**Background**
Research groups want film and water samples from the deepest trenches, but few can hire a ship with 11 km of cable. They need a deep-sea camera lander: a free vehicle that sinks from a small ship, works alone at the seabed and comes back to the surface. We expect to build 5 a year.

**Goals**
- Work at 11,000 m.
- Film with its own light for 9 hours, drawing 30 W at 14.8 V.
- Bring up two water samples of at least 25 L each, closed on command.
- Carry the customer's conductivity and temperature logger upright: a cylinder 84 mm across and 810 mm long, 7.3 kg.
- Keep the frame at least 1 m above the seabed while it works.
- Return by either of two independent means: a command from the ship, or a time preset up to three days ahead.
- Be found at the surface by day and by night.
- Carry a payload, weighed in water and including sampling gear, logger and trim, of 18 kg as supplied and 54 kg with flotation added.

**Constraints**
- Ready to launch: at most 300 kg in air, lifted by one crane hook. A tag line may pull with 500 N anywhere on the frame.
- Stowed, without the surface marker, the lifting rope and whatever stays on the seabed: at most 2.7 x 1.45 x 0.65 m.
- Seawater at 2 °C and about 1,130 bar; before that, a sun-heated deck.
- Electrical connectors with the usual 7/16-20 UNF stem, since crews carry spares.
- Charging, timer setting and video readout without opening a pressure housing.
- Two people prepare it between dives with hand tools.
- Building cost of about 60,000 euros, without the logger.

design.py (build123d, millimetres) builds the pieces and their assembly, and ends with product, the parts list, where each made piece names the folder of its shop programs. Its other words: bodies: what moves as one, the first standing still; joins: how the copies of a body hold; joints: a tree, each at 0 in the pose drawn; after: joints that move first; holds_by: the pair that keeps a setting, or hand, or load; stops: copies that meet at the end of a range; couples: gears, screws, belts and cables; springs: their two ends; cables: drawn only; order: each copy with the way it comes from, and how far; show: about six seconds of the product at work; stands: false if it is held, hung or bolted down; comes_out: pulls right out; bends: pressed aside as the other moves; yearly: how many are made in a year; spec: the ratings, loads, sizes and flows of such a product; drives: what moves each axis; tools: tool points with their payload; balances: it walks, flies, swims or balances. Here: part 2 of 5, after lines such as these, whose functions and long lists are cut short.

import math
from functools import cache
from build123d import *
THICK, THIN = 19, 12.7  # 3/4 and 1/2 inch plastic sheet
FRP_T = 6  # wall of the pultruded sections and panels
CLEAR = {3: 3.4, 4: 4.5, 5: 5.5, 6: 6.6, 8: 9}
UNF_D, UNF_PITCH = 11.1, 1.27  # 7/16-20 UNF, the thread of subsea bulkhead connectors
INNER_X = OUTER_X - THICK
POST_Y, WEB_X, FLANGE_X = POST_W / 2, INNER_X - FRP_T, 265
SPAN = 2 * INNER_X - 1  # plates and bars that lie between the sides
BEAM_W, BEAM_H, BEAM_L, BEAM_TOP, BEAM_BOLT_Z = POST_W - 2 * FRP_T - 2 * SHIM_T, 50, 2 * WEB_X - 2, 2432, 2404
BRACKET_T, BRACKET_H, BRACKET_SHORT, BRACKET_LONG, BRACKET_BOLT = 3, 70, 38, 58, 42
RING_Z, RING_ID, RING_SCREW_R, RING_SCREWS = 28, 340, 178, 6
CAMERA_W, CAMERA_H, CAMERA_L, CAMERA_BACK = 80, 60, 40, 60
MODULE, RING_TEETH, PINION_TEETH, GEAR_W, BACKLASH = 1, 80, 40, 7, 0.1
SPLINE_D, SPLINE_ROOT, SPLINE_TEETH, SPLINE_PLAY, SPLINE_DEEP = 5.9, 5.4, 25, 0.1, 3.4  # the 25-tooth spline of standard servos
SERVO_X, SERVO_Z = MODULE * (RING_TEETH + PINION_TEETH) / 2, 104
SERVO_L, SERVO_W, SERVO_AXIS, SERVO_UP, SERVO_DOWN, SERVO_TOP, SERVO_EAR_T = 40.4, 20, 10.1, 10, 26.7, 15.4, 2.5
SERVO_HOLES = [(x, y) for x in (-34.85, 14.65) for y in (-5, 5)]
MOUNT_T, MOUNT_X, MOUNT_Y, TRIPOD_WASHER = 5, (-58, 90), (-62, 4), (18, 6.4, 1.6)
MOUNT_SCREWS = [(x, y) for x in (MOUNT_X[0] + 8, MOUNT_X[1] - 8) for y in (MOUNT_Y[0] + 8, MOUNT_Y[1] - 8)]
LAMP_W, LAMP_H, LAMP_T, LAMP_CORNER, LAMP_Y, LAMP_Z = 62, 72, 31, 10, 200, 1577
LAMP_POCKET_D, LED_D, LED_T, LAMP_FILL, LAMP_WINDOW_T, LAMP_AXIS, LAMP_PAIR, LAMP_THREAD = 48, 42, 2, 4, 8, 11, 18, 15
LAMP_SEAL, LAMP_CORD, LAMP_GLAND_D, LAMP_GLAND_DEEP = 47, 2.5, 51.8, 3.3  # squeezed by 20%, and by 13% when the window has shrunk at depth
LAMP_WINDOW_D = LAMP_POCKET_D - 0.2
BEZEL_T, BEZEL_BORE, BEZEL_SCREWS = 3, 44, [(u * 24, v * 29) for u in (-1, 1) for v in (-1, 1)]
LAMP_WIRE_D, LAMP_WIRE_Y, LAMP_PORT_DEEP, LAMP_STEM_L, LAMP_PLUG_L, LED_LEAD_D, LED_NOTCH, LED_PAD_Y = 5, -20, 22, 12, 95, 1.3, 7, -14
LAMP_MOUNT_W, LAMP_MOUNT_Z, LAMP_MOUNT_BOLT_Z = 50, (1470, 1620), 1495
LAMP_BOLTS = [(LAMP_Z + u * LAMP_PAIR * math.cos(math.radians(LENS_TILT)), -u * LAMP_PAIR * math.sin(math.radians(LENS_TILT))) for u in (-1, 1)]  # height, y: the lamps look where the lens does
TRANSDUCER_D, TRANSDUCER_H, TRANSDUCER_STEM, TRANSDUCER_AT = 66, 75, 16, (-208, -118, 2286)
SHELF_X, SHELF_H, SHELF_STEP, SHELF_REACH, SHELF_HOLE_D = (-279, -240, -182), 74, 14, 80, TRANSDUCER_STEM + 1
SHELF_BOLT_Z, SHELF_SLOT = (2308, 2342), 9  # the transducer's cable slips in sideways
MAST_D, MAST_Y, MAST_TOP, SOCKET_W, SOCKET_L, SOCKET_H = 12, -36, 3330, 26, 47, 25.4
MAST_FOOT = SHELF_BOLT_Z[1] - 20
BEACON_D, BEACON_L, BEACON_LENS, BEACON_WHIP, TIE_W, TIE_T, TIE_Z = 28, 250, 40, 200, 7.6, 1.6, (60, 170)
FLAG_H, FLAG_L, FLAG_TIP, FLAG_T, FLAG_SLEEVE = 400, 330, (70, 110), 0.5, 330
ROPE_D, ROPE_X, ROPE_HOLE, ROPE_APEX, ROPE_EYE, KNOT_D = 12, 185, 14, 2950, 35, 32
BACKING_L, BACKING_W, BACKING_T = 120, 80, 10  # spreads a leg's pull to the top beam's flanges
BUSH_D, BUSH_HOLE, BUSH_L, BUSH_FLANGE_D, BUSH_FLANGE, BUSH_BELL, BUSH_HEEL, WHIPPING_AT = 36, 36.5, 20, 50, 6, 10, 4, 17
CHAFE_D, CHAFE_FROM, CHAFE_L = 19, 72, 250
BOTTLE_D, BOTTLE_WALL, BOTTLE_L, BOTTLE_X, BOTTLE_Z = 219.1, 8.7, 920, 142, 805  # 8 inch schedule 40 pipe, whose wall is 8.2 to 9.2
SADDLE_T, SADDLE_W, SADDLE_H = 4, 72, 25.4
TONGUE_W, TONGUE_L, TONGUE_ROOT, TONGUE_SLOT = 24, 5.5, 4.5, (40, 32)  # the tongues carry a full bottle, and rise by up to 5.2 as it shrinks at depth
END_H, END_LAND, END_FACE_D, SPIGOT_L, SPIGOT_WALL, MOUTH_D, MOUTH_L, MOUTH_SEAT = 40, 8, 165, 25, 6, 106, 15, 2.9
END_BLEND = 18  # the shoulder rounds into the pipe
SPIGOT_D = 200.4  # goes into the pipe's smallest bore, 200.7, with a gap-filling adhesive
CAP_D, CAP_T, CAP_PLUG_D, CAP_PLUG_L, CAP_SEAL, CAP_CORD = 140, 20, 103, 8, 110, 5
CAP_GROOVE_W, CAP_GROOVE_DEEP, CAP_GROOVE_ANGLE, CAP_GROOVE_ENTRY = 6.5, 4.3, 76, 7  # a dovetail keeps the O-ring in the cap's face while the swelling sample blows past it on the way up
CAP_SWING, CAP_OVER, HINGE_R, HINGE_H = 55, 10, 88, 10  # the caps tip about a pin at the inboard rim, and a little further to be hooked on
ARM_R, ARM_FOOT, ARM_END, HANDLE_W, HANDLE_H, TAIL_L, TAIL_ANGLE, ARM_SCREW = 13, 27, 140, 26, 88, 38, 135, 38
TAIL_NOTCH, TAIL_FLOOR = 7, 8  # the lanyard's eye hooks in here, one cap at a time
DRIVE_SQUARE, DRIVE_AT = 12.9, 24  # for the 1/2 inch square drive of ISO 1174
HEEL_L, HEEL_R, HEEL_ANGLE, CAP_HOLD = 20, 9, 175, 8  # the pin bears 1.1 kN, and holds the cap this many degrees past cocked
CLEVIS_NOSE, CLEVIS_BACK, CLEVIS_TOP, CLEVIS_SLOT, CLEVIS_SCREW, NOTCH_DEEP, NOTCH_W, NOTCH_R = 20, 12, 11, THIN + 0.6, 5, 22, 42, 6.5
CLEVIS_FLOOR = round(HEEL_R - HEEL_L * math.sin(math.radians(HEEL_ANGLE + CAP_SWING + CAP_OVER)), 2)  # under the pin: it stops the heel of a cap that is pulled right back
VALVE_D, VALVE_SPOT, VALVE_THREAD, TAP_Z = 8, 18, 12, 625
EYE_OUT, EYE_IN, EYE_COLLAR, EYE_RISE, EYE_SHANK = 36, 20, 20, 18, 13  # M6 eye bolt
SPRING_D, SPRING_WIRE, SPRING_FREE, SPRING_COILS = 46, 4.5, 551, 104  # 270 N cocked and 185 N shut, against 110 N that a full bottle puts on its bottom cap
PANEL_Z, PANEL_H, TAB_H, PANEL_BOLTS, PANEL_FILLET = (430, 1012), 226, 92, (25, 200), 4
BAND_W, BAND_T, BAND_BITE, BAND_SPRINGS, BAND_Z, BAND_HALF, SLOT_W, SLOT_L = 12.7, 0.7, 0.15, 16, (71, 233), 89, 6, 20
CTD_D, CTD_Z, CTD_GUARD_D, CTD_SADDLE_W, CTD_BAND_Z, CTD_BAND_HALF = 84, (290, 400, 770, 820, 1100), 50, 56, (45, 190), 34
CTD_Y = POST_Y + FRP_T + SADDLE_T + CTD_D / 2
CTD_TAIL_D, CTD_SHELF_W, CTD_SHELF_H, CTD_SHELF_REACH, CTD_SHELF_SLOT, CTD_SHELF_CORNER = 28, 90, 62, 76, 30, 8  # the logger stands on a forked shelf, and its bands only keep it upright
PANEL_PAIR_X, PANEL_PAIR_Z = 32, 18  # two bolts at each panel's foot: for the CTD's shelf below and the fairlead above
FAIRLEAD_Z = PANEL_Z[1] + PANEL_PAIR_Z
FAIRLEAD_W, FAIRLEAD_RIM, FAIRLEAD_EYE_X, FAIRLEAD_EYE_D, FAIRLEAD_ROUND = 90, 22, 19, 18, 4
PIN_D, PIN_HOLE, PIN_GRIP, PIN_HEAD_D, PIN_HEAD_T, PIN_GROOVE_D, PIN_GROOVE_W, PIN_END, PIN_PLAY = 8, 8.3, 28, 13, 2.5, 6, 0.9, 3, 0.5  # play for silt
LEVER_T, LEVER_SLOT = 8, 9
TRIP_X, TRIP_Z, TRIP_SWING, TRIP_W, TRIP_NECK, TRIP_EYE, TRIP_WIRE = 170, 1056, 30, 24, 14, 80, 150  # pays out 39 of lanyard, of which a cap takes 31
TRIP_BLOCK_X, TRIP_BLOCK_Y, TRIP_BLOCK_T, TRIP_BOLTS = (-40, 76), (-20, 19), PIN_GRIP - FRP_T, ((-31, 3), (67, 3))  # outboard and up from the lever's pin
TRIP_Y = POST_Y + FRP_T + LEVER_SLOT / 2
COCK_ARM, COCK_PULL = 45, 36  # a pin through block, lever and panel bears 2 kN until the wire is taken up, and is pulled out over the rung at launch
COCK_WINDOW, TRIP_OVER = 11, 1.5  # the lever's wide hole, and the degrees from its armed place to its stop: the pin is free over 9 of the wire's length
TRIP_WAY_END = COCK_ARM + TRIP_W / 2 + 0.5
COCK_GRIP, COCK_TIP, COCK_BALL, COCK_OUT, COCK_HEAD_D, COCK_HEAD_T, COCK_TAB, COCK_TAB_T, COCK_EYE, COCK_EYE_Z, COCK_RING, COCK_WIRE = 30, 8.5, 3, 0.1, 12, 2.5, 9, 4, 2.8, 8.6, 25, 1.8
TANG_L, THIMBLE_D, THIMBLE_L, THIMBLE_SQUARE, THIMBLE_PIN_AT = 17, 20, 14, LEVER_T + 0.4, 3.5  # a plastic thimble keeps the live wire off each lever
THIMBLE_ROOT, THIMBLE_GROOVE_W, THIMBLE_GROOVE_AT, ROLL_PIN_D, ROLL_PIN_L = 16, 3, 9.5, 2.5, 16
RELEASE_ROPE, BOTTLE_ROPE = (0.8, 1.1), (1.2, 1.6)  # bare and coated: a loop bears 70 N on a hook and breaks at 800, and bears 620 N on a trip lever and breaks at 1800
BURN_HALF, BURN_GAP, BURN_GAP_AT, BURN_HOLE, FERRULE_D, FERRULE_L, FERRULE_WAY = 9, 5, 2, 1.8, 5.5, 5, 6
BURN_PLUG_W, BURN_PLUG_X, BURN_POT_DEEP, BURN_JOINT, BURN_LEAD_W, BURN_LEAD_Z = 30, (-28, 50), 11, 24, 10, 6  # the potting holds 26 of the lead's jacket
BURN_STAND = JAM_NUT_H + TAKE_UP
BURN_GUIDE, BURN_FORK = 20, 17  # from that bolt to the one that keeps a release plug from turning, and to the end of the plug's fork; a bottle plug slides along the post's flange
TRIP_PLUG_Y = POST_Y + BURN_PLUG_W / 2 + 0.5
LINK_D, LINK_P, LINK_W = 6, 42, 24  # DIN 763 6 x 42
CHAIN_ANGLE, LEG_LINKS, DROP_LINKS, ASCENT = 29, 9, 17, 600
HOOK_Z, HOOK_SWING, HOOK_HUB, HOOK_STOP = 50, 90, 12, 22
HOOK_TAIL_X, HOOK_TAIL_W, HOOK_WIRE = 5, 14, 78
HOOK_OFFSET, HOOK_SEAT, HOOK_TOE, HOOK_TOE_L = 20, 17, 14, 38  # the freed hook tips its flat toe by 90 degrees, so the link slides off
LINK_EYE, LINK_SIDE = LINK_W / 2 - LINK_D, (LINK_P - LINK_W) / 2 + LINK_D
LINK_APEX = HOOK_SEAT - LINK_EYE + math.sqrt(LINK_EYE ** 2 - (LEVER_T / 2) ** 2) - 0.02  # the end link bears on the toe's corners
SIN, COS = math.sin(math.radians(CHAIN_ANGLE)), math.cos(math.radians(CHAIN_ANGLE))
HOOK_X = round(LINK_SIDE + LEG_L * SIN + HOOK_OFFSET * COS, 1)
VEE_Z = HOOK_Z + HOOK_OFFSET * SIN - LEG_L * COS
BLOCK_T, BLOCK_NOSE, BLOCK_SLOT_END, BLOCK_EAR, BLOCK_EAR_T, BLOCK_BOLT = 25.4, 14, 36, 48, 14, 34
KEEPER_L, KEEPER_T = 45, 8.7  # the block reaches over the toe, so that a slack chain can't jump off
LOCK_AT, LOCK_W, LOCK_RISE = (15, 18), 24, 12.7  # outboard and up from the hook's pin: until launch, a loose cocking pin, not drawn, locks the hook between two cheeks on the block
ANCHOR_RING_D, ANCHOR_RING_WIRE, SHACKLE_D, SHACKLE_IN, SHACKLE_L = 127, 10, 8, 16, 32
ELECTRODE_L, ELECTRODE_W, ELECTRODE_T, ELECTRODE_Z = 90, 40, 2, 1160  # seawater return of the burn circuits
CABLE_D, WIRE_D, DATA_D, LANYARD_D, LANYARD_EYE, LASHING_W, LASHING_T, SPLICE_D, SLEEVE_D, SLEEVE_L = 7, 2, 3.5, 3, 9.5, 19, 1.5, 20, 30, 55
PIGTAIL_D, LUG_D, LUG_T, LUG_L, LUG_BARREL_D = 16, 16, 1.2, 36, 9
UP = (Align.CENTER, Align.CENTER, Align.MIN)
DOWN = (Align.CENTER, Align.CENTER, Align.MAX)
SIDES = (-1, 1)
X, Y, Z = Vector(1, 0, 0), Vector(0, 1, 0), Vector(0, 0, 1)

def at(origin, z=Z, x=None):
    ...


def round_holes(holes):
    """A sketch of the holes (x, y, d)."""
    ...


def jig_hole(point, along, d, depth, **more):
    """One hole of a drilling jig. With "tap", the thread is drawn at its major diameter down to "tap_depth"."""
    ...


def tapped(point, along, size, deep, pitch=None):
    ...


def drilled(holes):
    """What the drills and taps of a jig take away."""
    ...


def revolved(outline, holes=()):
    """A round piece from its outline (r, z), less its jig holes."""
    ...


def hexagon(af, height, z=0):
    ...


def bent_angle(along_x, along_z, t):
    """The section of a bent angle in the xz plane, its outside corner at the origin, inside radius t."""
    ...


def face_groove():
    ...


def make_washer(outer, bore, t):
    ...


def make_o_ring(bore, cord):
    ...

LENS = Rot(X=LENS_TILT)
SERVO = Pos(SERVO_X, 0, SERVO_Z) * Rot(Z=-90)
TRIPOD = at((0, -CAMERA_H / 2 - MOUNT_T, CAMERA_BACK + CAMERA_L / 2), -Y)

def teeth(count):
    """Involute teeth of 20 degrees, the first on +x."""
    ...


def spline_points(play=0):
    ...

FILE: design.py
def make_focus_pinion():
    with BuildPart() as pinion:
        extrude(teeth(PINION_TEETH), GEAR_W)
        with BuildSketch():
            Polygon(*spline_points(SPLINE_PLAY), align=None)
        extrude(amount=SPLINE_DEEP, mode=Mode.SUBTRACT)
        Cylinder((SPLINE_ROOT + SPLINE_PLAY) / 2, SPLINE_DEEP, align=UP, mode=Mode.SUBTRACT)
        Hole(CLEAR[3] / 2)
    return pinion.part


def make_servo_case():
    middle = SERVO_AXIS - SERVO_L / 2
    with BuildPart() as case:
        with Locations((middle, 0, -SERVO_DOWN)):
            Box(SERVO_L, SERVO_W, SERVO_UP + SERVO_DOWN, align=UP)
        with BuildSketch():
            with Locations((middle, 0)):
                RectangleRounded(54.5, SERVO_W, 1.6)
            with Locations(*SERVO_HOLES):
                Circle(2.2, mode=Mode.SUBTRACT)
        extrude(amount=SERVO_EAR_T)
        with Locations((0, 0, SERVO_UP)):
            Cylinder(6.5, 1.6, align=UP)
            Cylinder(SPLINE_D / 2 + 0.05, 4, mode=Mode.SUBTRACT)
    return case.part


def make_servo_output():
    with BuildPart() as output:
        with Locations((0, 0, SERVO_UP)):
            Cylinder(SPLINE_D / 2, 3.6)
        with BuildSketch(Plane.XY.offset(SERVO_UP)):
            Polygon(*spline_points(), align=None)
        extrude(amount=SERVO_TOP - SERVO_UP)
        with Locations((0, 0, SERVO_TOP)):
            Hole(3 / 2, 5.5)
    return output.part


def make_camera_mount():
    """In the hemisphere's own axes: a foot on the deck, two ribs, a sloping back with a shelf for the camera, and a tower for the servo."""
    left, right, low, high = -CAMERA_W / 2, SERVO_X + 15, -CAMERA_H / 2 - MOUNT_T, 42
    corner = (Align.MIN, Align.MIN, Align.MAX)
    with BuildPart() as mount:
        with Locations(LENS):
            with Locations((left, low, CAMERA_BACK)):
                Box(right - left, high - low, MOUNT_T, align=corner)
                Box(CAMERA_W, MOUNT_T, CAMERA_L - 8, align=Align.MIN)
        with Locations(LENS * Pos(SERVO_X - 15, -22, SERVO_Z)):
            Box(30, high + 22, SERVO_Z - CAMERA_BACK, align=corner)
        with Locations(LENS * SERVO * Pos(SERVO_AXIS - SERVO_L / 2, 0, 0)):
            Box(SERVO_L + 0.6, SERVO_W + 0.6, 2 * (SERVO_Z - CAMERA_BACK), mode=Mode.SUBTRACT)
            with Locations((0, 0, -MOUNT_T)):
                Box(SERVO_L + 0.6, 30, SERVO_Z - CAMERA_BACK - MOUNT_T, align=DOWN, mode=Mode.SUBTRACT)
        with Locations(*[LENS * SERVO * Pos(*p) for p in SERVO_HOLES]):
            Hole(2.2 / 2, 10)
        with Locations(LENS * TRIPOD):
            Hole(CLEAR[6] / 2, MOUNT_T)
        slope = [tuple((LENS * Pos(0, y, CAMERA_BACK - 1)).position)[1:] for y in (low + 2, high - 12)]
        with BuildSketch(Plane.YZ.offset(left + 4), Plane.YZ.offset(right - 4 - MOUNT_T)):
            Polygon(*slope[::-1], (slope[0][0], RING_Z), (slope[1][0], RING_Z), align=None)
        extrude(amount=MOUNT_T)
        with BuildSketch(Plane.XY.offset(RING_Z)):
            with Locations((sum(MOUNT_X) / 2, sum(MOUNT_Y) / 2)):
                RectangleRounded(MOUNT_X[1] - MOUNT_X[0], MOUNT_Y[1] - MOUNT_Y[0], 6)
            with Locations(*MOUNT_SCREWS):
                Circle(CLEAR[4] / 2, mode=Mode.SUBTRACT)
        extrude(amount=MOUNT_T)
    return mount.part


# ================================================================ lamps: z is the way the light goes, y is up
LAMP_FLOOR = LAMP_T - LAMP_FILL - LAMP_WINDOW_T
LAMP_PORT = tapped((0, -LAMP_H / 2, LAMP_AXIS), (0, 1, 0), UNF_D, LAMP_PORT_DEEP - 3 * UNF_PITCH - 3, UNF_PITCH)
LAMP_WIRE_HOLE = jig_hole((0, LAMP_WIRE_Y, LAMP_FLOOR), (0, 0, -1), LAMP_WIRE_D, LAMP_FLOOR - LAMP_AXIS)
LAMP_HOLES = [
    *[tapped((s * LAMP_W / 2, u * LAMP_PAIR, LAMP_AXIS), (-s, 0, 0), 6, LAMP_THREAD) for s in SIDES for u in SIDES],
    *[tapped((x, y, LAMP_T), (0, 0, -1), 3, 7) for x, y in BEZEL_SCREWS], LAMP_PORT,
]


def make_lamp_body():
    with BuildPart() as body:
        with BuildSketch():
            RectangleRounded(LAMP_W, LAMP_H, LAMP_CORNER)
        extrude(amount=LAMP_T)
        with Locations((0, 0, LAMP_T)):
            CounterBoreHole(LAMP_POCKET_D / 2, LAMP_GLAND_D / 2, LAMP_GLAND_DEEP, LAMP_T - LAMP_FLOOR)
        add(drilled([LAMP_WIRE_HOLE, *LAMP_HOLES]), mode=Mode.SUBTRACT)
    return body.part


def make_led_array():
    with BuildPart() as led:
        Cylinder(LED_D / 2, LED_T, align=UP)
        with Locations((0, LAMP_WIRE_Y)):
            Hole(LED_NOTCH / 2)  # the leads come up here to the pads on its face
    return led.part


def make_lamp_potting():
    """It fills the pocket, the wire hole and the end of the connector's bore, so that no air is left for the sea to crush. The window floats on it."""
    with BuildPart() as potting:
        add(drilled([LAMP_WIRE_HOLE, LAMP_PORT]))
        split(bisect_by=Plane.XZ.offset(LAMP_H / 2 - LAMP_STEM_L), keep=Keep.BOTTOM)
        with Locations((0, 0, LAMP_FLOOR)):
            Cylinder(LAMP_POCKET_D / 2, LAMP_FILL, align=UP)
            add(make_led_array(), mode=Mode.SUBTRACT)
    return potting.part


def make_lamp_window():
    with BuildPart() as window:
        Cylinder(LAMP_WINDOW_D / 2, LAMP_WINDOW_T, align=UP)
        chamfer(window.edges().sort_by(Axis.Z)[-1], 0.3)  # leads into the O-ring
    return window.part


def make_lamp_bezel():
    with BuildPart() as bezel:
        with BuildSketch():
            RectangleRounded(LAMP_W, LAMP_H, LAMP_CORNER)
            Circle(BEZEL_BORE / 2, mode=Mode.SUBTRACT)
            with Locations(*BEZEL_SCREWS):
                Circle(CLEAR[3] / 2, mode=Mode.SUBTRACT)
        extrude(amount=BEZEL_T)
    return bezel.part


def make_lamp_connector():
    with BuildPart() as connector:
        add(revolved([(0, -LAMP_STEM_L), (UNF_D / 2, -LAMP_STEM_L), (UNF_D / 2, 0), (LAMP_AXIS, 0), (LAMP_AXIS, 8), (13, 9), (13, 50), (11, 52), (11, LAMP_PLUG_L - 15), (5, LAMP_PLUG_L), (0, LAMP_PLUG_L)]))
        add(face_groove(), mode=Mode.SUBTRACT)
    return connector.part


def make_lamp_mount():
    """x is the height in the frame."""
    with BuildPart() as mount:
        with BuildSketch():
            with Locations((sum(LAMP_MOUNT_Z) / 2, 0)):
                RectangleRounded(LAMP_MOUNT_Z[1] - LAMP_MOUNT_Z[0], LAMP_MOUNT_W, 6)
            with Locations((LAMP_MOUNT_BOLT_Z, 0), *LAMP_BOLTS):
                Circle(CLEAR[6] / 2, mode=Mode.SUBTRACT)
        extrude(amount=THIN)
    return mount.part


# ================================================================ transducer, mast, flag and bridle
def make_transducer():
    r, stem = TRANSDUCER_D / 2, TRANSDUCER_STEM / 2
    with BuildPart() as head:
        with BuildSketch(Plane.XZ) as section:
            Polygon((0, -55), (5, -55), (stem - 1, -22), (stem, -22), (stem, 0), (r, 0), (r, 14), (r - 1.5, 14), (r - 1.5, 26), (r, 26), (r, TRANSDUCER_H), (0, TRANSDUCER_H), align=None)
            fillet(section.vertices().sort_by_distance((r, TRANSDUCER_H, 0))[0], 12)
        revolve(axis=Axis.Z)
    return head.part


SHELF = at((0, FRP_T + BRACKET_T - POST_Y, TRANSDUCER_AT[2] - BRACKET_T), Z, -Y)  # its x runs to the rear, its y is the frame's x
SHELF_HOLE = SHELF.position.Y - TRANSDUCER_AT[1], TRANSDUCER_AT[0]


def make_transducer_bracket():
    wide, edge, tip = SHELF_X
    with BuildPart() as bracket:
        with Locations((0, tip)):
            add(extrude(bent_angle(SHELF_REACH, SHELF_H, BRACKET_T), tip - edge, dir=(0, -1, 0), mode=Mode.PRIVATE))
        with Locations((0, wide, SHELF_STEP)):
            Box(BRACKET_T, edge - wide, SHELF_H - SHELF_STEP, align=Align.MIN)
        with Locations((*SHELF_HOLE, BRACKET_T)):
            Hole(SHELF_HOLE_D / 2)
            Box(SHELF_REACH, SHELF_SLOT, BRACKET_T, align=(Align.MIN, Align.CENTER, Align.MAX), mode=Mode.SUBTRACT)
        with Locations(*[at((0, -FLANGE_X, z - SHELF.position.Z), X) for z in SHELF_BOLT_Z]):
            Hole(CLEAR[6] / 2)
    return bracket.part


SOCKET_BACK = SHELF.position.Y - MAST_Y
SOCKET_HOLES = [jig_hole((0, SOCKET_BACK, SOCKET_H / 2), (0, 1, 0), CLEAR[6], SOCKET_L + 1)]
MAST_HOLES = [jig_hole((0, -MAST_D / 2, SHELF_BOLT_Z[1]), (0, 1, 0), 6.2, MAST_D + 1)]


def make_mast_socket():
    with BuildPart() as socket:
        with BuildSketch():
            with Locations((0, SOCKET_BACK + SOCKET_L / 2)):
                RectangleRounded(SOCKET_W, SOCKET_L, 3)
            Circle(MAST_D / 2 + 0.1, mode=Mode.SUBTRACT)
        extrude(amount=SOCKET_H)
        add(drilled(SOCKET_HOLES), mode=Mode.SUBTRACT)
    return socket.part


def make_mast():
    with BuildPart() as mast:
        with Locations((0, 0, MAST_FOOT)):
            Cylinder(MAST_D / 2, MAST_TOP - MAST_FOOT, align=UP)
        add(drilled(MAST_HOLES), mode=Mode.SUBTRACT)
    return mast.part


BEACON_OFF = (MAST_D + BEACON_D) / 2


def make_mast_beacon():
    r, neck = BEACON_D / 2, BEACON_L - BEACON_LENS
    with BuildPart() as beacon:
        with BuildSketch(Plane.XZ) as section:
            Polygon((0, 0), (r, 0), (r, neck), (r - 2, neck), (r - 2, BEACON_L), (4, BEACON_L), (4, BEACON_L + 15), (1.5, BEACON_L + 25), (1.5, BEACON_L + BEACON_WHIP), (0, BEACON_L + BEACON_WHIP), align=None)
            fillet(section.vertices().sort_by_distance((r - 2, BEACON_L, 0))[0], 6)  # the strobe's lens, under the aerial
        revolve(axis=Axis.Z)
    return beacon.part


def make_beacon_tie():
    """Round the mast on the z axis and the beacon in front of it."""
    small, large = MAST_D / 2, BEACON_D / 2
    lean = math.asin((large - small) / BEACON_OFF)
    with BuildSketch() as inside:
        Circle(small)
        with Locations((0, BEACON_OFF)):
            Circle(large)
        Polygon(*[(s * r * math.cos(lean), y - r * math.sin(lean)) for s, r, y in ((-1, small, 0), (1, small, 0), (1, large, BEACON_OFF), (-1, large, BEACON_OFF))], align=None)
    with BuildPart() as tie:
        with BuildSketch():
            add(offset(inside.sketch, TIE_T, mode=Mode.PRIVATE))
            add(inside.sketch, mode=Mode.SUBTRACT)
        extrude(amount=TIE_W / 2, both=True)
        with Locations((0, BEACON_OFF + large + TIE_T / 2)):
            Box(9, 7, TIE_W + 4, align=(Align.CENTER, Align.MIN, Align.CENTER))  # its lock
    return tie.part


FLAG_R = MAST_D / 2 + 0.05
FLAG_OUTLINE = [(0, 0), (0, -FLAG_H), (FLAG_TIP[0], -FLAG_H), (FLAG_L, -FLAG_TIP[1]), (FLAG_L, -FLAG_TIP[0]), (FLAG_TIP[0], 0)]


def make_flag():
    """The cloth lies on z = 0 and curls up round the mast, which runs along y."""
    with BuildPart() as flag:
        with BuildSketch():
            Polygon(*FLAG_OUTLINE, align=None)
        extrude(amount=FLAG_T)
        with BuildSketch(Plane.YZ):
            Rectangle(FLAG_H, FLAG_T, align=(Align.MAX, Align.MIN))
        revolve(axis=Axis((0, 0, FLAG_R + FLAG_T), (0, 1, 0)), revolution_arc=FLAG_SLEEVE)
    return flag.part


BACKING_Z = BEAM_TOP - FRP_T - BACKING_T
ROPE_KNOT_Z, ROPE_BEND_Z = BACKING_Z - BUSH_FLANGE, BACKING_Z + BUSH_L - BUSH_BELL + 0.2


def rope_leg(side):
    foot, apex = Vector(side * ROPE_X, 0, ROPE_BEND_Z), Vector(0, 0, ROPE_APEX)
    return at(foot, apex - foot), (apex - foot).length


def make_bridle():
    """Two legs from a spliced eye, each ending in a stopper knot under the top beam."""
    with BuildPart() as rope:
        for side in SIDES:
            with Locations((side * ROPE_X, 0, ROPE_KNOT_Z)):
                Cylinder(ROPE_D / 2 - 0.1, ROPE_BEND_Z - ROPE_KNOT_Z, align=UP)
                Cylinder(KNOT_D / 2, 28, align=DOWN)
            place, length = rope_leg(side)
            with Locations(place):
                Sphere(ROPE_D / 2 + 0.1)
                Cylinder(ROPE_D / 2, length, align=UP)
            with Locations(place * Pos(Z=WHIPPING_AT)):
                Sphere(ROPE_D / 2 + 3)  # a whipping that stops the rope from running back
        fillet([e for e in rope.edges().filter_by(GeomType.CIRCLE) if abs(e.radius - KNOT_D / 2) < 0.01], 7)
        with Locations((0, 0, ROPE_APEX)):
            Cylinder(ROPE_D + 4, 56)  # seizing
        with Locations(at((0, 0, ROPE_APEX + ROPE_EYE + 20), Y, Z)):
            Torus(ROPE_EYE, ROPE_D / 2)
    return rope.part


def make_backing_plate():
    with BuildPart() as plate:
        with BuildSketch():
            RectangleRounded(BACKING_W, BACKING_L, 6)
            Circle(BUSH_HOLE / 2, mode=Mode.SUBTRACT)
        extrude(amount=BACKING_T)
    return plate.part


def make_rope_bush():
    """The knot bears on its flange, and the leg bends over its bell mouth in place of the beam's drilled edge."""
    bore = ROPE_HOLE / 2
    with BuildPart() as bush:
        with BuildSketch(Plane.XZ) as section:
            Polygon((bore, -BUSH_FLANGE), (BUSH_FLANGE_D / 2, -BUSH_FLANGE), (BUSH_FLANGE_D / 2, 0), (BUSH_D / 2, 0), (BUSH_D / 2, BUSH_L), (bore, BUSH_L), align=None)
            for z, radius in ((BUSH_L, BUSH_BELL), (-BUSH_FLANGE, BUSH_HEEL)):
                fillet(section.vertices().sort_by_distance((bore, z, 0))[0], radius)
        revolve(axis=Axis.Z)
    return bush.part


def make_chafe_sleeve():
    return make_washer(CHAFE_D, ROPE_D, CHAFE_L)


# ================================================================ water bottles: z = 0 is the mouth, the hinge is at -x
END_OUTSIDE = [(END_FACE_D / 2, 0), (BOTTLE_D / 2, END_LAND - END_H), (BOTTLE_D / 2, -END_H), (SPIGOT_D / 2, -END_H), (SPIGOT_D / 2, 1 - END_H - SPIGOT_L), (SPIGOT_D / 2 - 1, -END_H - SPIGOT_L)]
END_INSIDE = [(SPIGOT_D / 2 - SPIGOT_WALL, -END_H - SPIGOT_L), (MOUTH_D / 2, -MOUTH_L), (MOUTH_D / 2, -MOUTH_SEAT), (MOUTH_D / 2 + MOUTH_SEAT, 0)]
SHOULDER = Vector(END_FACE_D / 4 + BOTTLE_D / 4, 0, (END_LAND - END_H) / 2)
VALVE_WAY = Vector(END_H - END_LAND, 0, (BOTTLE_D - END_FACE_D) / 2).normalized()
VALVE = at(SHOULDER - VALVE_WAY, VALVE_WAY)
END_HOLES = [
    jig_hole(SHOULDER, -VALVE_WAY, VALVE_SPOT, 1, angle=180),
    {**tapped(VALVE.position, -VALVE_WAY, VALVE_D, VALVE_THREAD), "depth": 40},
    tapped((CLEVIS_SCREW - HINGE_R, 0, -NOTCH_DEEP), (0, 0, -1), 5, 17),
]
TUBE_HOLES = [jig_hole((0, -BOTTLE_D / 2, TAP_Z - BOTTLE_Z), (0, 1, 0), VALVE_SPOT, 1, angle=180), tapped((0, 1 - BOTTLE_D / 2, TAP_Z - BOTTLE_Z), (0, 1, 0), VALVE_D, VALVE_THREAD)]


def make_bottle_tube():
    with BuildPart() as tube:
        Cylinder(BOTTLE_D / 2, BOTTLE_L)
        Cylinder(BOTTLE_D / 2 - BOTTLE_WALL, BOTTLE_L, mode=Mode.SUBTRACT)
        add(drilled(TUBE_HOLES), mode=Mode.SUBTRACT)
    return tube.part


def notch():
    with BuildSketch() as pocket:
        with Locations((CLEVIS_BACK - HINGE_R, 0)):
            RectangleRounded(NOTCH_W, NOTCH_W, NOTCH_R, align=(Align.MAX, Align.CENTER))
    return pocket.sketch


def make_bottle_end():
    with BuildPart() as end:
        with BuildSketch(Plane.XZ) as section:
            Polygon(*END_OUTSIDE, *END_INSIDE, align=None)
            fillet(section.vertices().sort_by_distance((*END_OUTSIDE[1], 0))[0], END_BLEND)
        revolve(axis=Axis.Z)
        extrude(notch(), -NOTCH_DEEP, mode=Mode.SUBTRACT)
        add(drilled(END_HOLES), mode=Mode.SUBTRACT)
    return end.part


HEEL = Vector(HEEL_L, 0).rotate(Axis.Z, HEEL_ANGLE)
HEEL_HELD = HEEL.rotate(Axis.Z, CAP_SWING + CAP_HOLD)
CLEVIS_HOLES = [
    *[jig_hole((x, -PIN_GRIP / 2, z), (0, 1, 0), PIN_HOLE, PIN_GRIP + 1) for x, z in ((0, 0), (HEEL_HELD.X, HEEL_HELD.Y))],
    jig_hole((CLEVIS_SCREW, 0, -HINGE_H - NOTCH_DEEP), (0, 0, 1), CLEAR[5], HINGE_H + NOTCH_DEEP - CLEVIS_FLOOR + 1),
]


def make_cap_clevis():
    """About its pin. It is bonded into the bottle's end, and a screw backs the bond while a pinned cap twists it."""
    with BuildPart() as clevis:
        with Locations(((CLEVIS_BACK - CLEVIS_NOSE) / 2, 0, CLEVIS_TOP)):
            Box(CLEVIS_NOSE + CLEVIS_BACK, PIN_GRIP, CLEVIS_TOP + HINGE_H + NOTCH_DEEP, align=DOWN)
            Box(CLEVIS_NOSE + CLEVIS_BACK, CLEVIS_SLOT, CLEVIS_TOP + CLEVIS_FLOOR, align=DOWN, mode=Mode.SUBTRACT)
        add(drilled(CLEVIS_HOLES), mode=Mode.SUBTRACT)
    return clevis.part


CAP_PLUG = [(CAP_PLUG_D / 2 - 2, -CAP_PLUG_L), (CAP_PLUG_D / 2, 2 - CAP_PLUG_L), (CAP_PLUG_D / 2, 0)]
CAP_GROOVE_R = (CAP_SEAL + CAP_CORD) / 2
CAP_ENTRY = (-CAP_GROOVE_R, 0)  # where the dovetail cutter goes in: beside the hinge, where the cap lifts least
CAP_RIM = [(CAP_D / 2, 0), (CAP_D / 2, CAP_T - 5), (CAP_D / 2 - 5, CAP_T)]
CAP_EYE_HOLE = tapped((0, 0, -CAP_PLUG_L), (0, 0, 1), 6, EYE_SHANK + 2)
CAP_HOLES = [tapped((s * ARM_SCREW, 0, CAP_T), (0, 0, -1), 5, 15) for s in SIDES]


def make_bottle_cap():
    with BuildPart() as cap:
        with BuildSketch(Plane.XZ):
            Polygon((0, -CAP_PLUG_L), *CAP_PLUG, *CAP_RIM, (0, CAP_T), align=None)
            with Locations((CAP_GROOVE_R, CAP_GROOVE_DEEP / 2)):
                Trapezoid(CAP_GROOVE_W, CAP_GROOVE_DEEP, CAP_GROOVE_ANGLE, rotation=180, mode=Mode.SUBTRACT)
        revolve(axis=Axis.Z)
        with Locations(CAP_ENTRY):
            Cylinder(CAP_GROOVE_ENTRY / 2, CAP_GROOVE_DEEP, align=UP, mode=Mode.SUBTRACT)
        add(drilled([CAP_EYE_HOLE, *CAP_HOLES]), mode=Mode.SUBTRACT)
    return cap.part


ARM_SOLE = CAP_T - HINGE_H
ARM_TAIL = (TAIL_L * math.cos(math.radians(TAIL_ANGLE)), TAIL_L * math.sin(math.radians(TAIL_ANGLE)))
TAIL_OUT = Vector(ARM_TAIL).normalized().rotate(Axis.Z, -90)
TAIL_SEAT = Vector(ARM_TAIL) + TAIL_OUT * TAIL_FLOOR
DRIVE_CENTRE = DRIVE_AT, ARM_SOLE + ARM_FOOT / 2
ARM_HOLES = [jig_hole((HINGE_R + s * ARM_SCREW, ARM_SOLE + ARM_FOOT, THIN / 2), (0, -1, 0), CLEAR[5], ARM_FOOT + 1) for s in SIDES]


def make_cap_handle():
    """About its pin: a tail for the lanyard, a heel for the holding pin, a foot on the cap with the square to cock it by, and a grip."""
    top, left, right = ARM_SOLE + ARM_FOOT, HINGE_R - HANDLE_W / 2, HINGE_R + HANDLE_W / 2
    with BuildPart() as handle:
        with BuildSketch() as outline:
            Polygon((ARM_R, 0), (ARM_R, ARM_SOLE), (ARM_END, ARM_SOLE), (ARM_END, top), (right, top), (right, HANDLE_H), (left, HANDLE_H), (left, top), (0, top), (-ARM_TAIL[1] / 2, ARM_TAIL[1] / 2), (0, 0), align=None)
            SlotCenterPoint(Vector(ARM_TAIL) / 2, ARM_TAIL, 2 * ARM_R)
            SlotCenterPoint(HEEL / 2, HEEL, 2 * HEEL_R)
            corners = lambda *points: [outline.vertices().sort_by_distance((*p, 0))[0] for p in points]
            fillet(corners((left, top), (right, top), (left, HANDLE_H), (right, HANDLE_H), (ARM_END, top)), 8)
            fillet(corners((ARM_R, ARM_SOLE), (-ARM_R / 2, 2 * ARM_R), (HEEL.X - HEEL_R, HEEL_R), (-ARM_R, -HEEL_R)), 4)
            with Locations((0, 0), HEEL):
                Circle(PIN_HOLE / 2, mode=Mode.SUBTRACT)
            with Locations(DRIVE_CENTRE):
                Rectangle(DRIVE_SQUARE, DRIVE_SQUARE, mode=Mode.SUBTRACT)
            SlotCenterPoint(TAIL_SEAT + TAIL_OUT * ARM_R, TAIL_SEAT + TAIL_OUT * TAIL_NOTCH / 2, TAIL_NOTCH, mode=Mode.SUBTRACT)
        extrude(amount=THIN)
        add(drilled(ARM_HOLES), mode=Mode.SUBTRACT)
    return handle.part


def make_eye_bolt():
    wire = (EYE_OUT - EYE_IN) / 4
    with BuildPart() as eye:
        Cylinder(6 / 2, EYE_SHANK, align=DOWN)
        Cone(EYE_COLLAR / 2, EYE_COLLAR / 2 - 2, 6, align=UP)
        with Locations(at((0, 0, EYE_RISE), Y, Z)):
            Torus(EYE_OUT / 2 - wire, wire)
    return eye.part


HINGE = Pos(-HINGE_R, 0, HINGE_H)
COCKED = HINGE * Rot(Y=-CAP_SWING) * HINGE.inverse()
CAP_EYE = at((0, 0, -CAP_PLUG_L), -Z, X)
MOUTH_Z = BOTTLE_L / 2 + END_H
SPRING_END = (COCKED * CAP_EYE * Pos(Z=EYE_RISE)).position - Z * (EYE_IN - SPRING_WIRE) / 2  # where the hook lies in the eye
SPRING_L = round(2 * (MOUTH_Z + SPRING_END.Z), 1)


def make_bottle_spring():
    return make_washer(SPRING_D, SPRING_D - 2 * SPRING_WIRE, SPRING_L)


def make_valve(length):
    """Screw-down vent or tap with its own seal."""
    return revolved([(1.5, -VALVE_THREAD + 3), (VALVE_D / 2, -VALVE_THREAD + 3), (VALVE_D / 2, 0), (8, 0), (8, 4), (5, 5), (5, length - 9), (10, length - 8), (10, length), (0, length), (0, 0), (1.5, 0)])

def saddle(width, diameter, tongue=False):
    with BuildPart() as block:
        with BuildSketch() as outline:
            Rectangle(width, diameter / 2, align=(Align.CENTER, Align.MIN))
            with Locations((0, SADDLE_T + diameter / 2)):
                Circle(diameter / 2, mode=Mode.SUBTRACT)
            with Locations((0, SADDLE_T + diameter / 2 - math.sqrt(diameter ** 2 - (width - 6) ** 2) / 2)):
                Rectangle(width, diameter, align=(Align.CENTER, Align.MIN), mode=Mode.SUBTRACT)
            if tongue:
                Rectangle(TONGUE_W, TONGUE_L, align=(Align.CENTER, Align.MAX))
                fillet([outline.vertices().sort_by_distance((s * TONGUE_W / 2, 0, 0))[0] for s in SIDES], TONGUE_ROOT)
        extrude(amount=SADDLE_H)
    return block.part


def make_bottle_saddle():
    return saddle(SADDLE_W, BOTTLE_D, tongue=True)


def make_ctd_saddle():
    return saddle(CTD_SADDLE_W, CTD_D)


def make_band_clamp(diameter, half):
    """Round a cylinder on the z axis, and round 2 x half of the panel that it is saddled on."""
    r, far = diameter / 2 - BAND_BITE, diameter / 2 + SADDLE_T + FRP_T
    corner = Vector(half, far - FRP_T * (half < r / 2))  # a narrow tab is wrapped on its edges as well
    lean = math.atan2(corner.Y, half) - math.acos(r / corner.length)
    touch = Vector(r * math.cos(lean), r * math.sin(lean))
    with BuildSketch() as inside:
        with BuildLine():
            Polyline(touch, *dict.fromkeys([(half, corner.Y), (half, far), (-half, far), (-half, corner.Y)]), (-touch.X, touch.Y))
            ThreePointArc((-touch.X, touch.Y), (0, -r), touch)
        make_face()
    with BuildPart() as band:
        with BuildSketch():
            add(offset(inside.sketch, BAND_T, kind=Kind.INTERSECTION, mode=Mode.PRIVATE))
            add(inside.sketch, mode=Mode.SUBTRACT)
        extrude(amount=BAND_W / 2, both=True)
        with Locations(at((0, far + 6, 0), X)):
            Cylinder(5.8, 24)  # worm housing
            Cylinder(5, 12 + BAND_SPRINGS, align=UP)  # the stack of disc springs on its screw
            add(hexagon(8, 8, 12 + BAND_SPRINGS))
    return band.part


TRIP_HOLES = [(0, 0, PIN_HOLE), (COCK_ARM, 0, PIN_HOLE), *[(x, y, CLEAR[6]) for x, y in TRIP_BOLTS]]


def make_bottle_panel():
    with BuildPart() as panel:
        with BuildSketch() as outline:
            Rectangle(SPAN, PANEL_H, align=(Align.CENTER, Align.MIN))
            with Locations(*[(s * BOTTLE_X, 0) for s in SIDES]):
                Rectangle(SADDLE_W, PANEL_H + TAB_H, align=(Align.CENTER, Align.MIN))
            roots = [v for v in outline.vertices() if abs(v.Y - PANEL_H) < 1 and abs(v.X) < SPAN / 2 - 1]
            with Locations(*[(v.X + math.copysign(PANEL_FILLET, v.X - math.copysign(BOTTLE_X, v.X)), v.Y) for v in roots]):
                Circle(PANEL_FILLET, mode=Mode.SUBTRACT)  # reliefs, so that the band lies flat on the tab's edge
            fillet([v for v in outline.vertices() if v.Y > PANEL_H + 1 or abs(v.X) > SPAN / 2 - 1], PANEL_FILLET)
            with Locations(*[(s * BOTTLE_X + u * (BAND_HALF + SLOT_W / 2), BAND_Z[0]) for s in SIDES for u in SIDES], *[(s * (CTD_BAND_HALF + SLOT_W / 2), y) for s in SIDES for y in CTD_BAND_Z]):
                SlotOverall(SLOT_L, SLOT_W, rotation=90, mode=Mode.SUBTRACT)
            with Locations(*[(s * BOTTLE_X, y - SADDLE_H / 2) for s in SIDES for y in BAND_Z]):
                RectangleRounded(*TONGUE_SLOT, 3, align=(Align.CENTER, Align.MIN), mode=Mode.SUBTRACT)
        extrude(amount=FRP_T)
        extrude(round_holes([
            *[(s * FLANGE_X, y, CLEAR[8]) for s in SIDES for y in PANEL_BOLTS],
            *[(s * (TRIP_X + x), TRIP_Z - PANEL_Z[1] + y, d) for s in SIDES for x, y, d in TRIP_HOLES],
            *[(s * PANEL_PAIR_X, PANEL_PAIR_Z, CLEAR[6]) for s in SIDES],
        ]), FRP_T, mode=Mode.SUBTRACT)
    return panel.part


FAIRLEAD_EYE_Z = TRIP_Z - TRIP_EYE


def make_fairlead():
    """x and y are the frame's x and height. Each eye turns a bottle's two lanyards toward its trip lever."""
    low, high = FAIRLEAD_EYE_Z - FAIRLEAD_RIM, FAIRLEAD_Z + FAIRLEAD_RIM
    with BuildPart() as plate:
        with BuildSketch():
            with Locations((0, (low + high) / 2)):
                RectangleRounded(FAIRLEAD_W, high - low, 10)
            with Locations(*[(s * FAIRLEAD_EYE_X, FAIRLEAD_EYE_Z) for s in SIDES]):
                Circle(FAIRLEAD_EYE_D / 2, mode=Mode.SUBTRACT)
        extrude(amount=THIN)
        fillet([edge for edge in plate.edges() if edge.is_closed], FAIRLEAD_ROUND)
        extrude(round_holes((s * PANEL_PAIR_X, FAIRLEAD_Z, CLEAR[6]) for s in SIDES), THIN, mode=Mode.SUBTRACT)
    return plate.part


def make_ctd():
    tail, foot, head, neck, top = CTD_Z
    r, guard = CTD_D / 2, CTD_GUARD_D / 2
    with BuildPart() as ctd:
        with BuildSketch(Plane.XZ):
            Polygon((0, tail), (8, tail), (CTD_TAIL_D / 2, tail + 40), (CTD_TAIL_D / 2, foot), (r - 3, foot), (r, foot + 3), (r, head), (r - 2, head), (r - 2, head + 3), (r, head + 3), (r, neck - 5), (r - 5, neck), (guard, neck), (guard, top),
                    (guard - 2, top), (guard - 2, neck + 5), (7, neck + 5), (7, top - 40), (0, top - 40), align=None)
        revolve(axis=Axis.Z)
        for way in (X, Y):  # the guard is pierced so that water reaches the conductivity cell
            with Locations(*[at(s * way * 12 + Z * z, s * way) for z in range(neck + 45, top - 20, 42) for s in SIDES]):
                Cylinder(8, guard, align=UP, mode=Mode.SUBTRACT)
        with Locations(at((0, 0, head + 25), -X)):
            Cylinder(9, 112, align=UP)  # duct to the oxygen sensor
        with Locations((-112, 0, head + 10)):
            Cylinder(14, 100, align=UP)
    return ctd.part


CTD_SHELF = at((0, POST_Y + FRP_T, CTD_Z[1] - BRACKET_T), Z, Y)  # its x runs to the front
CTD_SHELF_AXIS, CTD_SHELF_BOLT = CTD_Y - CTD_SHELF.position.Y, PANEL_Z[0] + PANEL_PAIR_Z - CTD_SHELF.position.Z


def ctd_fork():
    """The logger's tail slips in from the front."""
    with BuildSketch() as fork:
        SlotCenterPoint((CTD_SHELF_REACH, 0), (CTD_SHELF_AXIS, 0), CTD_SHELF_SLOT)
    return fork.sketch


def make_ctd_shelf():
    with BuildPart() as shelf:
        extrude(bent_angle(CTD_SHELF_REACH, CTD_SHELF_H, BRACKET_T), CTD_SHELF_W / 2, both=True)
        extrude(ctd_fork(), BRACKET_T, mode=Mode.SUBTRACT)
        fillet(shelf.edges().filter_by(Axis.Z).group_by(Axis.X)[-1], CTD_SHELF_CORNER)
        with Locations(*[at((0, s * PANEL_PAIR_X, CTD_SHELF_BOLT), X) for s in SIDES]):
            Hole(CLEAR[6] / 2)
    return shelf.part


# ================================================================ releases
PIN_TIP = -PIN_GRIP - PIN_PLAY - PIN_GROOVE_W - PIN_END
PIN_SHANK = [(PIN_D / 2 - 0.6, PIN_TIP), (PIN_D / 2, PIN_TIP + 0.6), (PIN_D / 2, 0), (PIN_HEAD_D / 2, 0), (PIN_HEAD_D / 2, PIN_HEAD_T)]


def make_pivot_pin():
    with BuildPart() as pin:
        with BuildSketch(Plane.XZ):
            Polygon((0, PIN_TIP), *PIN_SHANK, (0, PIN_HEAD_T), align=None)
            with Locations((PIN_GROOVE_D / 2, PIN_TIP + PIN_END)):
                Rectangle(PIN_D, PIN_GROOVE_W, align=Align.MIN, mode=Mode.SUBTRACT)  # for a DIN 6799 6 clip
        revolve(axis=Axis.Z)
    return pin.part


def make_e_clip():
    with BuildPart() as clip:
        with BuildSketch():
            Circle(6)
            Circle(PIN_GROOVE_D / 2, mode=Mode.SUBTRACT)
            Polygon((0, 2.6), (2, 2.6), (7, 4), (7, -4), (2, -2.6), (0, -2.6), align=None, mode=Mode.SUBTRACT)
        extrude(amount=0.7)
    return clip.part


def on_chain(down, inboard):
    """A point of the hook, measured along the chain and square to it."""
    return -down * SIN - inboard * COS, -down * COS + inboard * SIN


HOOK_THIMBLE = HOOK_TAIL_X + LEVER_T / 2, HOOK_WIRE - THIMBLE_GROOVE_AT
HOOK_HOLES = [(0, 0, PIN_HOLE), (*LOCK_AT, COCK_WINDOW), (HOOK_THIMBLE[0], HOOK_THIMBLE[1] + THIMBLE_PIN_AT, ROLL_PIN_D)]


def make_release_hook():
    """About its pin, x outboard and y up. The chain's pull opens it; the burn wire on the long tail keeps it shut."""
    stop, heel, throat, tip = PIN_D / 2, HOOK_STOP + 7, HOOK_OFFSET - 7, HOOK_TAIL_X + LEVER_T
    neck, end = HOOK_THIMBLE[1] - 2, HOOK_THIMBLE[1] + TANG_L
    with BuildPart() as hook:
        with BuildSketch() as outline:
            Circle(HOOK_HUB)
            points = [
                (0, 0), (0, stop), (heel, stop), (heel, stop + 10), (HOOK_TAIL_X + HOOK_TAIL_W, 34), (tip, neck), (tip, end), (HOOK_TAIL_X, end), (HOOK_TAIL_X, 16),
                on_chain(-7, throat - 2), on_chain(0, throat), on_chain(HOOK_SEAT, throat), on_chain(HOOK_SEAT, HOOK_TOE_L), on_chain(HOOK_SEAT + 6, HOOK_TOE_L),
                on_chain(HOOK_SEAT + HOOK_TOE, HOOK_OFFSET), on_chain(HOOK_SEAT + HOOK_TOE, 2), (-stop, -heel), (-stop, 0),
            ]
            Polygon(*points, align=None)
            for corners, radius in (((3, 8, 11, 14, 15), 4), ((6, 7, 12, 13), 2)):
                fillet([outline.vertices().sort_by_distance((*points[k], 0))[0] for k in corners], radius)
            add(round_holes(HOOK_HOLES), mode=Mode.SUBTRACT)
        extrude(amount=LEVER_T)
    return hook.part


BLOCK_BACK = WEB_X - HOOK_X
BLOCK_HOLES = [
    *[jig_hole((x, -PIN_GRIP / 2, BLOCK_T / 2), (0, 1, 0), PIN_HOLE - 0.2, PIN_GRIP + 1) for x in (0, HOOK_STOP)],
    jig_hole((LOCK_AT[0], -PIN_GRIP / 2, BLOCK_T / 2 - LOCK_AT[1]), (0, 1, 0), PIN_HOLE, PIN_GRIP + 1),
    *[jig_hole((BLOCK_BACK, s * BLOCK_BOLT, BLOCK_T / 2), (-1, 0, 0), CLEAR[8], BLOCK_EAR_T + 1) for s in SIDES],
]


def make_release_block():
    """Upside down: the rebate is the room for the chain's end link."""
    with BuildPart() as block:  # plastic, so that the hook is insulated from the frame's bolts
        with BuildSketch() as outline:
            with Locations((BLOCK_BACK, 0)):
                Rectangle(BLOCK_BACK + KEEPER_L, PIN_GRIP, align=(Align.MAX, Align.CENTER))
                Rectangle(BLOCK_EAR_T, 2 * BLOCK_EAR, align=(Align.MAX, Align.CENTER))
            fillet([v for v in outline.vertices() if 0 < v.X < BLOCK_BACK - 1], 4.5)
            SlotCenterPoint((-KEEPER_L, 0), (BLOCK_SLOT_END, 0), LEVER_SLOT, mode=Mode.SUBTRACT)
        extrude(amount=BLOCK_T)
        with Locations(*[(LOCK_AT[0], s * (PIN_GRIP + LEVER_SLOT) / 4) for s in SIDES]):
            Box(LOCK_W, (PIN_GRIP - LEVER_SLOT) / 2, LOCK_RISE, align=DOWN)  # cheeks for the lock pin
        with Locations((-BLOCK_NOSE, 0, KEEPER_T)):
            Box(KEEPER_L, PIN_GRIP, BLOCK_T, align=(Align.MAX, Align.CENTER, Align.MIN), mode=Mode.SUBTRACT)
        add(drilled(BLOCK_HOLES), mode=Mode.SUBTRACT)
    return block.part


TRIP_THIMBLE = TRIP_WIRE - THIMBLE_GROOVE_AT
LEVER_HOLES = [(0, 0, PIN_HOLE), (COCK_ARM, 0, COCK_WINDOW), (0, -TRIP_EYE, PIN_HOLE), (0, -TRIP_THIMBLE - THIMBLE_PIN_AT, ROLL_PIN_D)]


def make_trip_lever():
    """About its pin, x outboard and y up: a short arm for the cocking pin, and a long one for the lanyards and the burn wire."""
    half = [(TRIP_W / 2, -TRIP_EYE - TRIP_W / 2), (TRIP_NECK / 2, -TRIP_THIMBLE), (LEVER_T / 2, -TRIP_THIMBLE), (LEVER_T / 2, -TRIP_THIMBLE - TANG_L)]
    with BuildPart() as lever:
        with BuildSketch() as outline:
            Polygon((-TRIP_W / 2, 0), *[(-x, y) for x, y in half], *half[::-1], (TRIP_W / 2, 0), align=None)
            SlotCenterPoint((COCK_ARM / 2, 0), (COCK_ARM, 0), TRIP_W)
            fillet(outline.vertices().sort_by_distance((TRIP_W / 2, -TRIP_W / 2, 0))[0], 8)
            fillet(outline.vertices().group_by(Axis.Y)[0], 2)
            add(round_holes(LEVER_HOLES), mode=Mode.SUBTRACT)
        extrude(amount=LEVER_T)
    return lever.part


def trip_way(side):
    """The room that the lever sweeps. The wall over its short arm and the wall inboard of its long one are the stops."""
    swing, over, out, low = math.radians(TRIP_SWING), math.radians(TRIP_OVER), TRIP_WAY_END, TRIP_BLOCK_Y[0] - TRIP_W
    roof = [(x, TRIP_W / 2 / math.cos(over) + x * math.tan(over)) for x in (out, 0)]
    wall = [(-TRIP_W / 2 / math.cos(swing) + y * math.tan(swing), y) for y in (TRIP_W / 2 * math.sin(swing), low)]
    with BuildSketch() as way:
        Polygon(*[(side * x, y) for x, y in [*roof, *wall, (out, low)][::side]], align=None)
        fillet(way.vertices().sort_by_distance((side * out, TRIP_W / 2, 0))[0], 8)
        Circle(TRIP_W / 2 + 0.5)
    return way.sketch


def trip_block(side):
    with BuildPart() as block:
        with BuildSketch():
            with Locations((side * sum(TRIP_BLOCK_X) / 2, sum(TRIP_BLOCK_Y) / 2)):
                RectangleRounded(TRIP_BLOCK_X[1] - TRIP_BLOCK_X[0], TRIP_BLOCK_Y[1] - TRIP_BLOCK_Y[0], 5)
        extrude(amount=TRIP_BLOCK_T)
        extrude(trip_way(side).moved(Pos(Z=TRIP_BLOCK_T)), -LEVER_SLOT, mode=Mode.SUBTRACT)
        extrude(round_holes((side * x, y, d) for x, y, d in TRIP_HOLES), TRIP_BLOCK_T, mode=Mode.SUBTRACT)
    return block.part


def make_left_trip_block():
    return trip_block(-1)


def make_right_trip_block():
    return trip_block(1)


def make_cocking_pin():
    with BuildPart() as pin:
        Cylinder(PIN_D / 2, COCK_GRIP + COCK_TIP, align=DOWN)
        chamfer(pin.edges().sort_by(Axis.Z)[0], 1.2)
        Cylinder(COCK_HEAD_D / 2, COCK_HEAD_T, align=UP)
        Box(COCK_TAB_T, PIN_D, COCK_HEAD_T + COCK_TAB, align=UP)
        with Locations(at((0, 0, COCK_EYE_Z), X)):
            Hole(COCK_EYE / 2, COCK_TAB_T)
        with Locations(((PIN_D - COCK_BALL) / 2 + COCK_OUT, 0, -COCK_GRIP - COCK_BALL / 2)):
            Sphere(COCK_BALL / 2)  # the sprung detent ball, drawn pressed in as it passes the holes
    return pin.part


def make_cocking_ring():
    r = (COCK_RING - COCK_WIRE) / 2
    with BuildPart() as ring:
        with Locations(at((0, 0, COCK_EYE_Z + r), Y)):
            Torus(r, COCK_WIRE / 2)
    return ring.part


THIMBLE_HOLES = [jig_hole((0, -THIMBLE_D / 2, THIMBLE_PIN_AT), (0, 1, 0), ROLL_PIN_D, THIMBLE_D + 1)]


def make_thimble():
    with BuildPart() as thimble:
        with BuildSketch(Plane.XZ):
            Rectangle(THIMBLE_D / 2, THIMBLE_L, align=Align.MIN)
            SlotCenterPoint((THIMBLE_D, THIMBLE_GROOVE_AT), ((THIMBLE_ROOT + THIMBLE_GROOVE_W) / 2, THIMBLE_GROOVE_AT), THIMBLE_GROOVE_W, mode=Mode.SUBTRACT)
        revolve(axis=Axis.Z)
        Box(THIMBLE_SQUARE, THIMBLE_SQUARE, THIMBLE_L, align=UP, mode=Mode.SUBTRACT)
        add(drilled(THIMBLE_HOLES), mode=Mode.SUBTRACT)
    return thimble.part


def make_roll_pin():
    with BuildPart() as pin:
        Cylinder(ROLL_PIN_D / 2, ROLL_PIN_L)
        Hole(0.3 * ROLL_PIN_D)
        Box(0.3, ROLL_PIN_D, ROLL_PIN_L, align=(Align.CENTER, Align.MAX, Align.CENTER), mode=Mode.SUBTRACT)
    return pin.part


# A burn wire is a limp loop round a thimble, with both ends potted in a plug. z runs from the plug's back toward the thimble, x is up.
BURN_FOOT = BURN_POT_DEEP - FERRULE_L
BURN_PLUG_HOLES = [tapped((0, 0, 0), (0, 0, 1), 6, THICK + 2), *[jig_hole((0, s * BURN_HALF, BURN_POT_DEEP), (0, 0, 1), BURN_HOLE, THICK - BURN_POT_DEEP + 1) for s in SIDES]]
BURN_LEAD = at((BURN_JOINT, 0, BURN_LEAD_Z), X)
BURN_CORE = at(BURN_LEAD.position, (-BURN_JOINT, BURN_HALF, 0))
BURN_CORE_L = math.hypot(BURN_JOINT, BURN_HALF) - FERRULE_D / 2


def burn_pot():
    """A way to each ferrule, and a trough for the lead."""
    with BuildSketch() as pot:
        for s in SIDES:
            SlotCenterPoint((BURN_JOINT / 2, s * BURN_HALF / 2), (BURN_JOINT, 0), FERRULE_WAY)
        with Locations((BURN_JOINT, 0)):
            Circle(BURN_LEAD_W / 2)
            Rectangle(BURN_PLUG_X[1] - BURN_JOINT, BURN_LEAD_W, align=(Align.MIN, Align.CENTER))
    return pot.sketch


def make_burn_wire_plug():
    with BuildPart() as plug:
        with BuildSketch():
            with Locations((sum(BURN_PLUG_X) / 2, 0)):
                RectangleRounded(BURN_PLUG_X[1] - BURN_PLUG_X[0], BURN_PLUG_W, 5)
            SlotCenterPoint((BURN_PLUG_X[0], 0), (-BURN_FORK, 0), CLEAR[6], mode=Mode.SUBTRACT)
        extrude(amount=THICK)
        extrude(burn_pot(), BURN_POT_DEEP, mode=Mode.SUBTRACT)
        add(drilled(BURN_PLUG_HOLES), mode=Mode.SUBTRACT)
    return plug.part


def make_plug_potting():
    """Round the ferrules, the lead's jacket and its core, which is soldered to one ferrule."""
    with BuildPart() as potting:
        extrude(burn_pot(), BURN_POT_DEEP)
        with Locations(*[(0, s * BURN_HALF, BURN_FOOT) for s in SIDES]):
            Cylinder(FERRULE_D / 2, FERRULE_L, align=UP, mode=Mode.SUBTRACT)
        with Locations(BURN_LEAD):
            Cylinder(CABLE_D / 2, BURN_PLUG_X[1], align=UP, mode=Mode.SUBTRACT)
        with Locations(BURN_CORE):
            Cylinder(WIRE_D / 2, BURN_CORE_L + 1, align=UP, mode=Mode.SUBTRACT)
    return potting.part


def burn_wire(rope, reach, aside=0):
    """reach, aside: where the thimble stands. The coat is stripped for the ferrules, and for the gap on one leg that the current dissolves."""
    bare, coated = rope
    r, straight = (THIMBLE_ROOT + coated) / 2, THICK + BURN_GAP_AT + BURN_GAP + 1
    with BuildPart() as wire:
        with BuildLine(Plane.YZ):
            for s in SIDES:
                Line((s * BURN_HALF, BURN_FOOT), (s * BURN_HALF, straight))
                Spline((s * BURN_HALF, straight), (aside + s * r, reach), tangents=((0, 1), (0, 1)))
            ThreePointArc((aside - r, reach), (aside, reach + r), (aside + r, reach))
        with BuildSketch(Plane.XY.offset(BURN_FOOT)):
            with Locations((0, -BURN_HALF)):
                Circle(coated / 2)
        sweep()
        for s, start, length in ((-1, BURN_FOOT, FERRULE_L), (1, BURN_FOOT, FERRULE_L), (1, THICK + BURN_GAP_AT, BURN_GAP)):
            with Locations((0, s * BURN_HALF, start)):
                add(make_washer(FERRULE_D, bare, length), mode=Mode.SUBTRACT)
    return wire.part


def make_release_burn_wire():
    """Once parted, it pulls off its thimble with under 4 N; the lift puts 13 N or more on it."""
    return burn_wire(RELEASE_ROPE, WEB_X - BURN_STAND - HOOK_X - HOOK_THIMBLE[0])


def make_bottle_burn_wire():
    return burn_wire(BOTTLE_ROPE, INNER_X - BURN_STAND - TRIP_X, TRIP_Y - TRIP_PLUG_Y)


def make_return_electrode():
    with BuildPart() as plate:
        with BuildSketch():
            RectangleRounded(ELECTRODE_L, ELECTRODE_W, 5)
            Circle(CLEAR[8] / 2, mode=Mode.SUBTRACT)
        extrude(amount=ELECTRODE_T)
    return plate.part


def make_cable_lug():
    with BuildPart() as lug:
        with BuildSketch():
            Circle(LUG_D / 2)
            Rectangle(LUG_L / 2, LUG_BARREL_D, align=(Align.MIN, Align.CENTER))
            Circle(8.4 / 2, mode=Mode.SUBTRACT)
        extrude(amount=LUG_T)
        with Locations(at((LUG_L, 0, LUG_BARREL_D / 2 + 0.2), X)):
            Cylinder(LUG_BARREL_D / 2, LUG_L - LUG_D + 2, align=DOWN)
    return lug.part


# ================================================================ anchor and trim weight
@cache
def chain_link():
    r = (LINK_W - LINK_D) / 2
    with BuildPart() as link:
        with BuildLine(Plane.XZ):
            Line((-r, 0), (-r, LINK_SIDE))
            ThreePointArc((-r, LINK_SIDE), (0, LINK_SIDE + r), (r, LINK_SIDE))
            Line((r, LINK_SIDE), (r, -LINK_SIDE))
            ThreePointArc((r, -LINK_SIDE), (0, -LINK_SIDE - r), (-r, -LINK_SIDE))
            Line((-r, -LINK_SIDE), (-r, 0))
        with BuildSketch():
            with Locations((-r, 0)):
                Circle(LINK_D / 2)
        sweep()
    return link.part.solid()


def run_of_chain(place, count):
    return [place * Pos(Z=-LINK_P / 2 - k * (LINK_P - 0.02)) * Rot(Z=90 * (1 - k % 2)) * chain_link() for k in range(count)]


def make_release_chain():
    """From hook to hook through the anchor's ring: whichever hook opens, the chain runs out."""
    x, z = on_chain(LINK_APEX, HOOK_OFFSET)
    legs = [link for s in SIDES for link in run_of_chain(Pos(s * (HOOK_X + x), 0, HOOK_Z + z) * Rot(Y=s * CHAIN_ANGLE), LEG_LINKS)]
    return Part([*legs, Pos(Z=VEE_Z) * Rot(Y=90) * chain_link()])


def make_anchor_chain():
    return Part(run_of_chain(Pos(), DROP_LINKS))


def make_anchor_ring():
    return make_o_ring(ANCHOR_RING_D - 2 * ANCHOR_RING_WIRE, ANCHOR_RING_WIRE)


SHACKLE_PIN = at((0, 0, -SHACKLE_L - SHACKLE_D / 2), X)


def make_shackle_bow():
    """It hangs from the origin."""
    r, pin = (SHACKLE_IN + SHACKLE_D) / 2, SHACKLE_PIN.position.Z
    with BuildPart() as shackle:
        with BuildLine(Plane.XZ):
            Line((-r, pin), (-r, -SHACKLE_IN / 2))
            ThreePointArc((-r, -SHACKLE_IN / 2), (0, SHACKLE_D / 2), (r, -SHACKLE_IN / 2))
            Line((r, -SHACKLE_IN / 2), (r, pin))
        with BuildSketch(Plane.XY.offset(pin)):
            with Locations((-r, 0)):
                Circle(SHACKLE_D / 2)
        sweep()
        with Locations(*[at((s * r, 0, pin), X) for s in SIDES]):
            Cylinder(SHACKLE_D, SHACKLE_D + 1)
        with Locations(SHACKLE_PIN):
            Cylinder(SHACKLE_D / 2, 4 * r, mode=Mode.SUBTRACT)
    return shackle.part


SHACKLE_HALF = SHACKLE_IN / 2 + SHACKLE_D + 0.5


def make_shackle_pin():
    r, head = SHACKLE_D / 2, SHACKLE_HALF + 8
    return revolved([(0, -SHACKLE_HALF), (r, -SHACKLE_HALF), (r, SHACKLE_HALF), (r + 3, SHACKLE_HALF), (r + 3, head - 1), (r + 2, head), (0, head)])
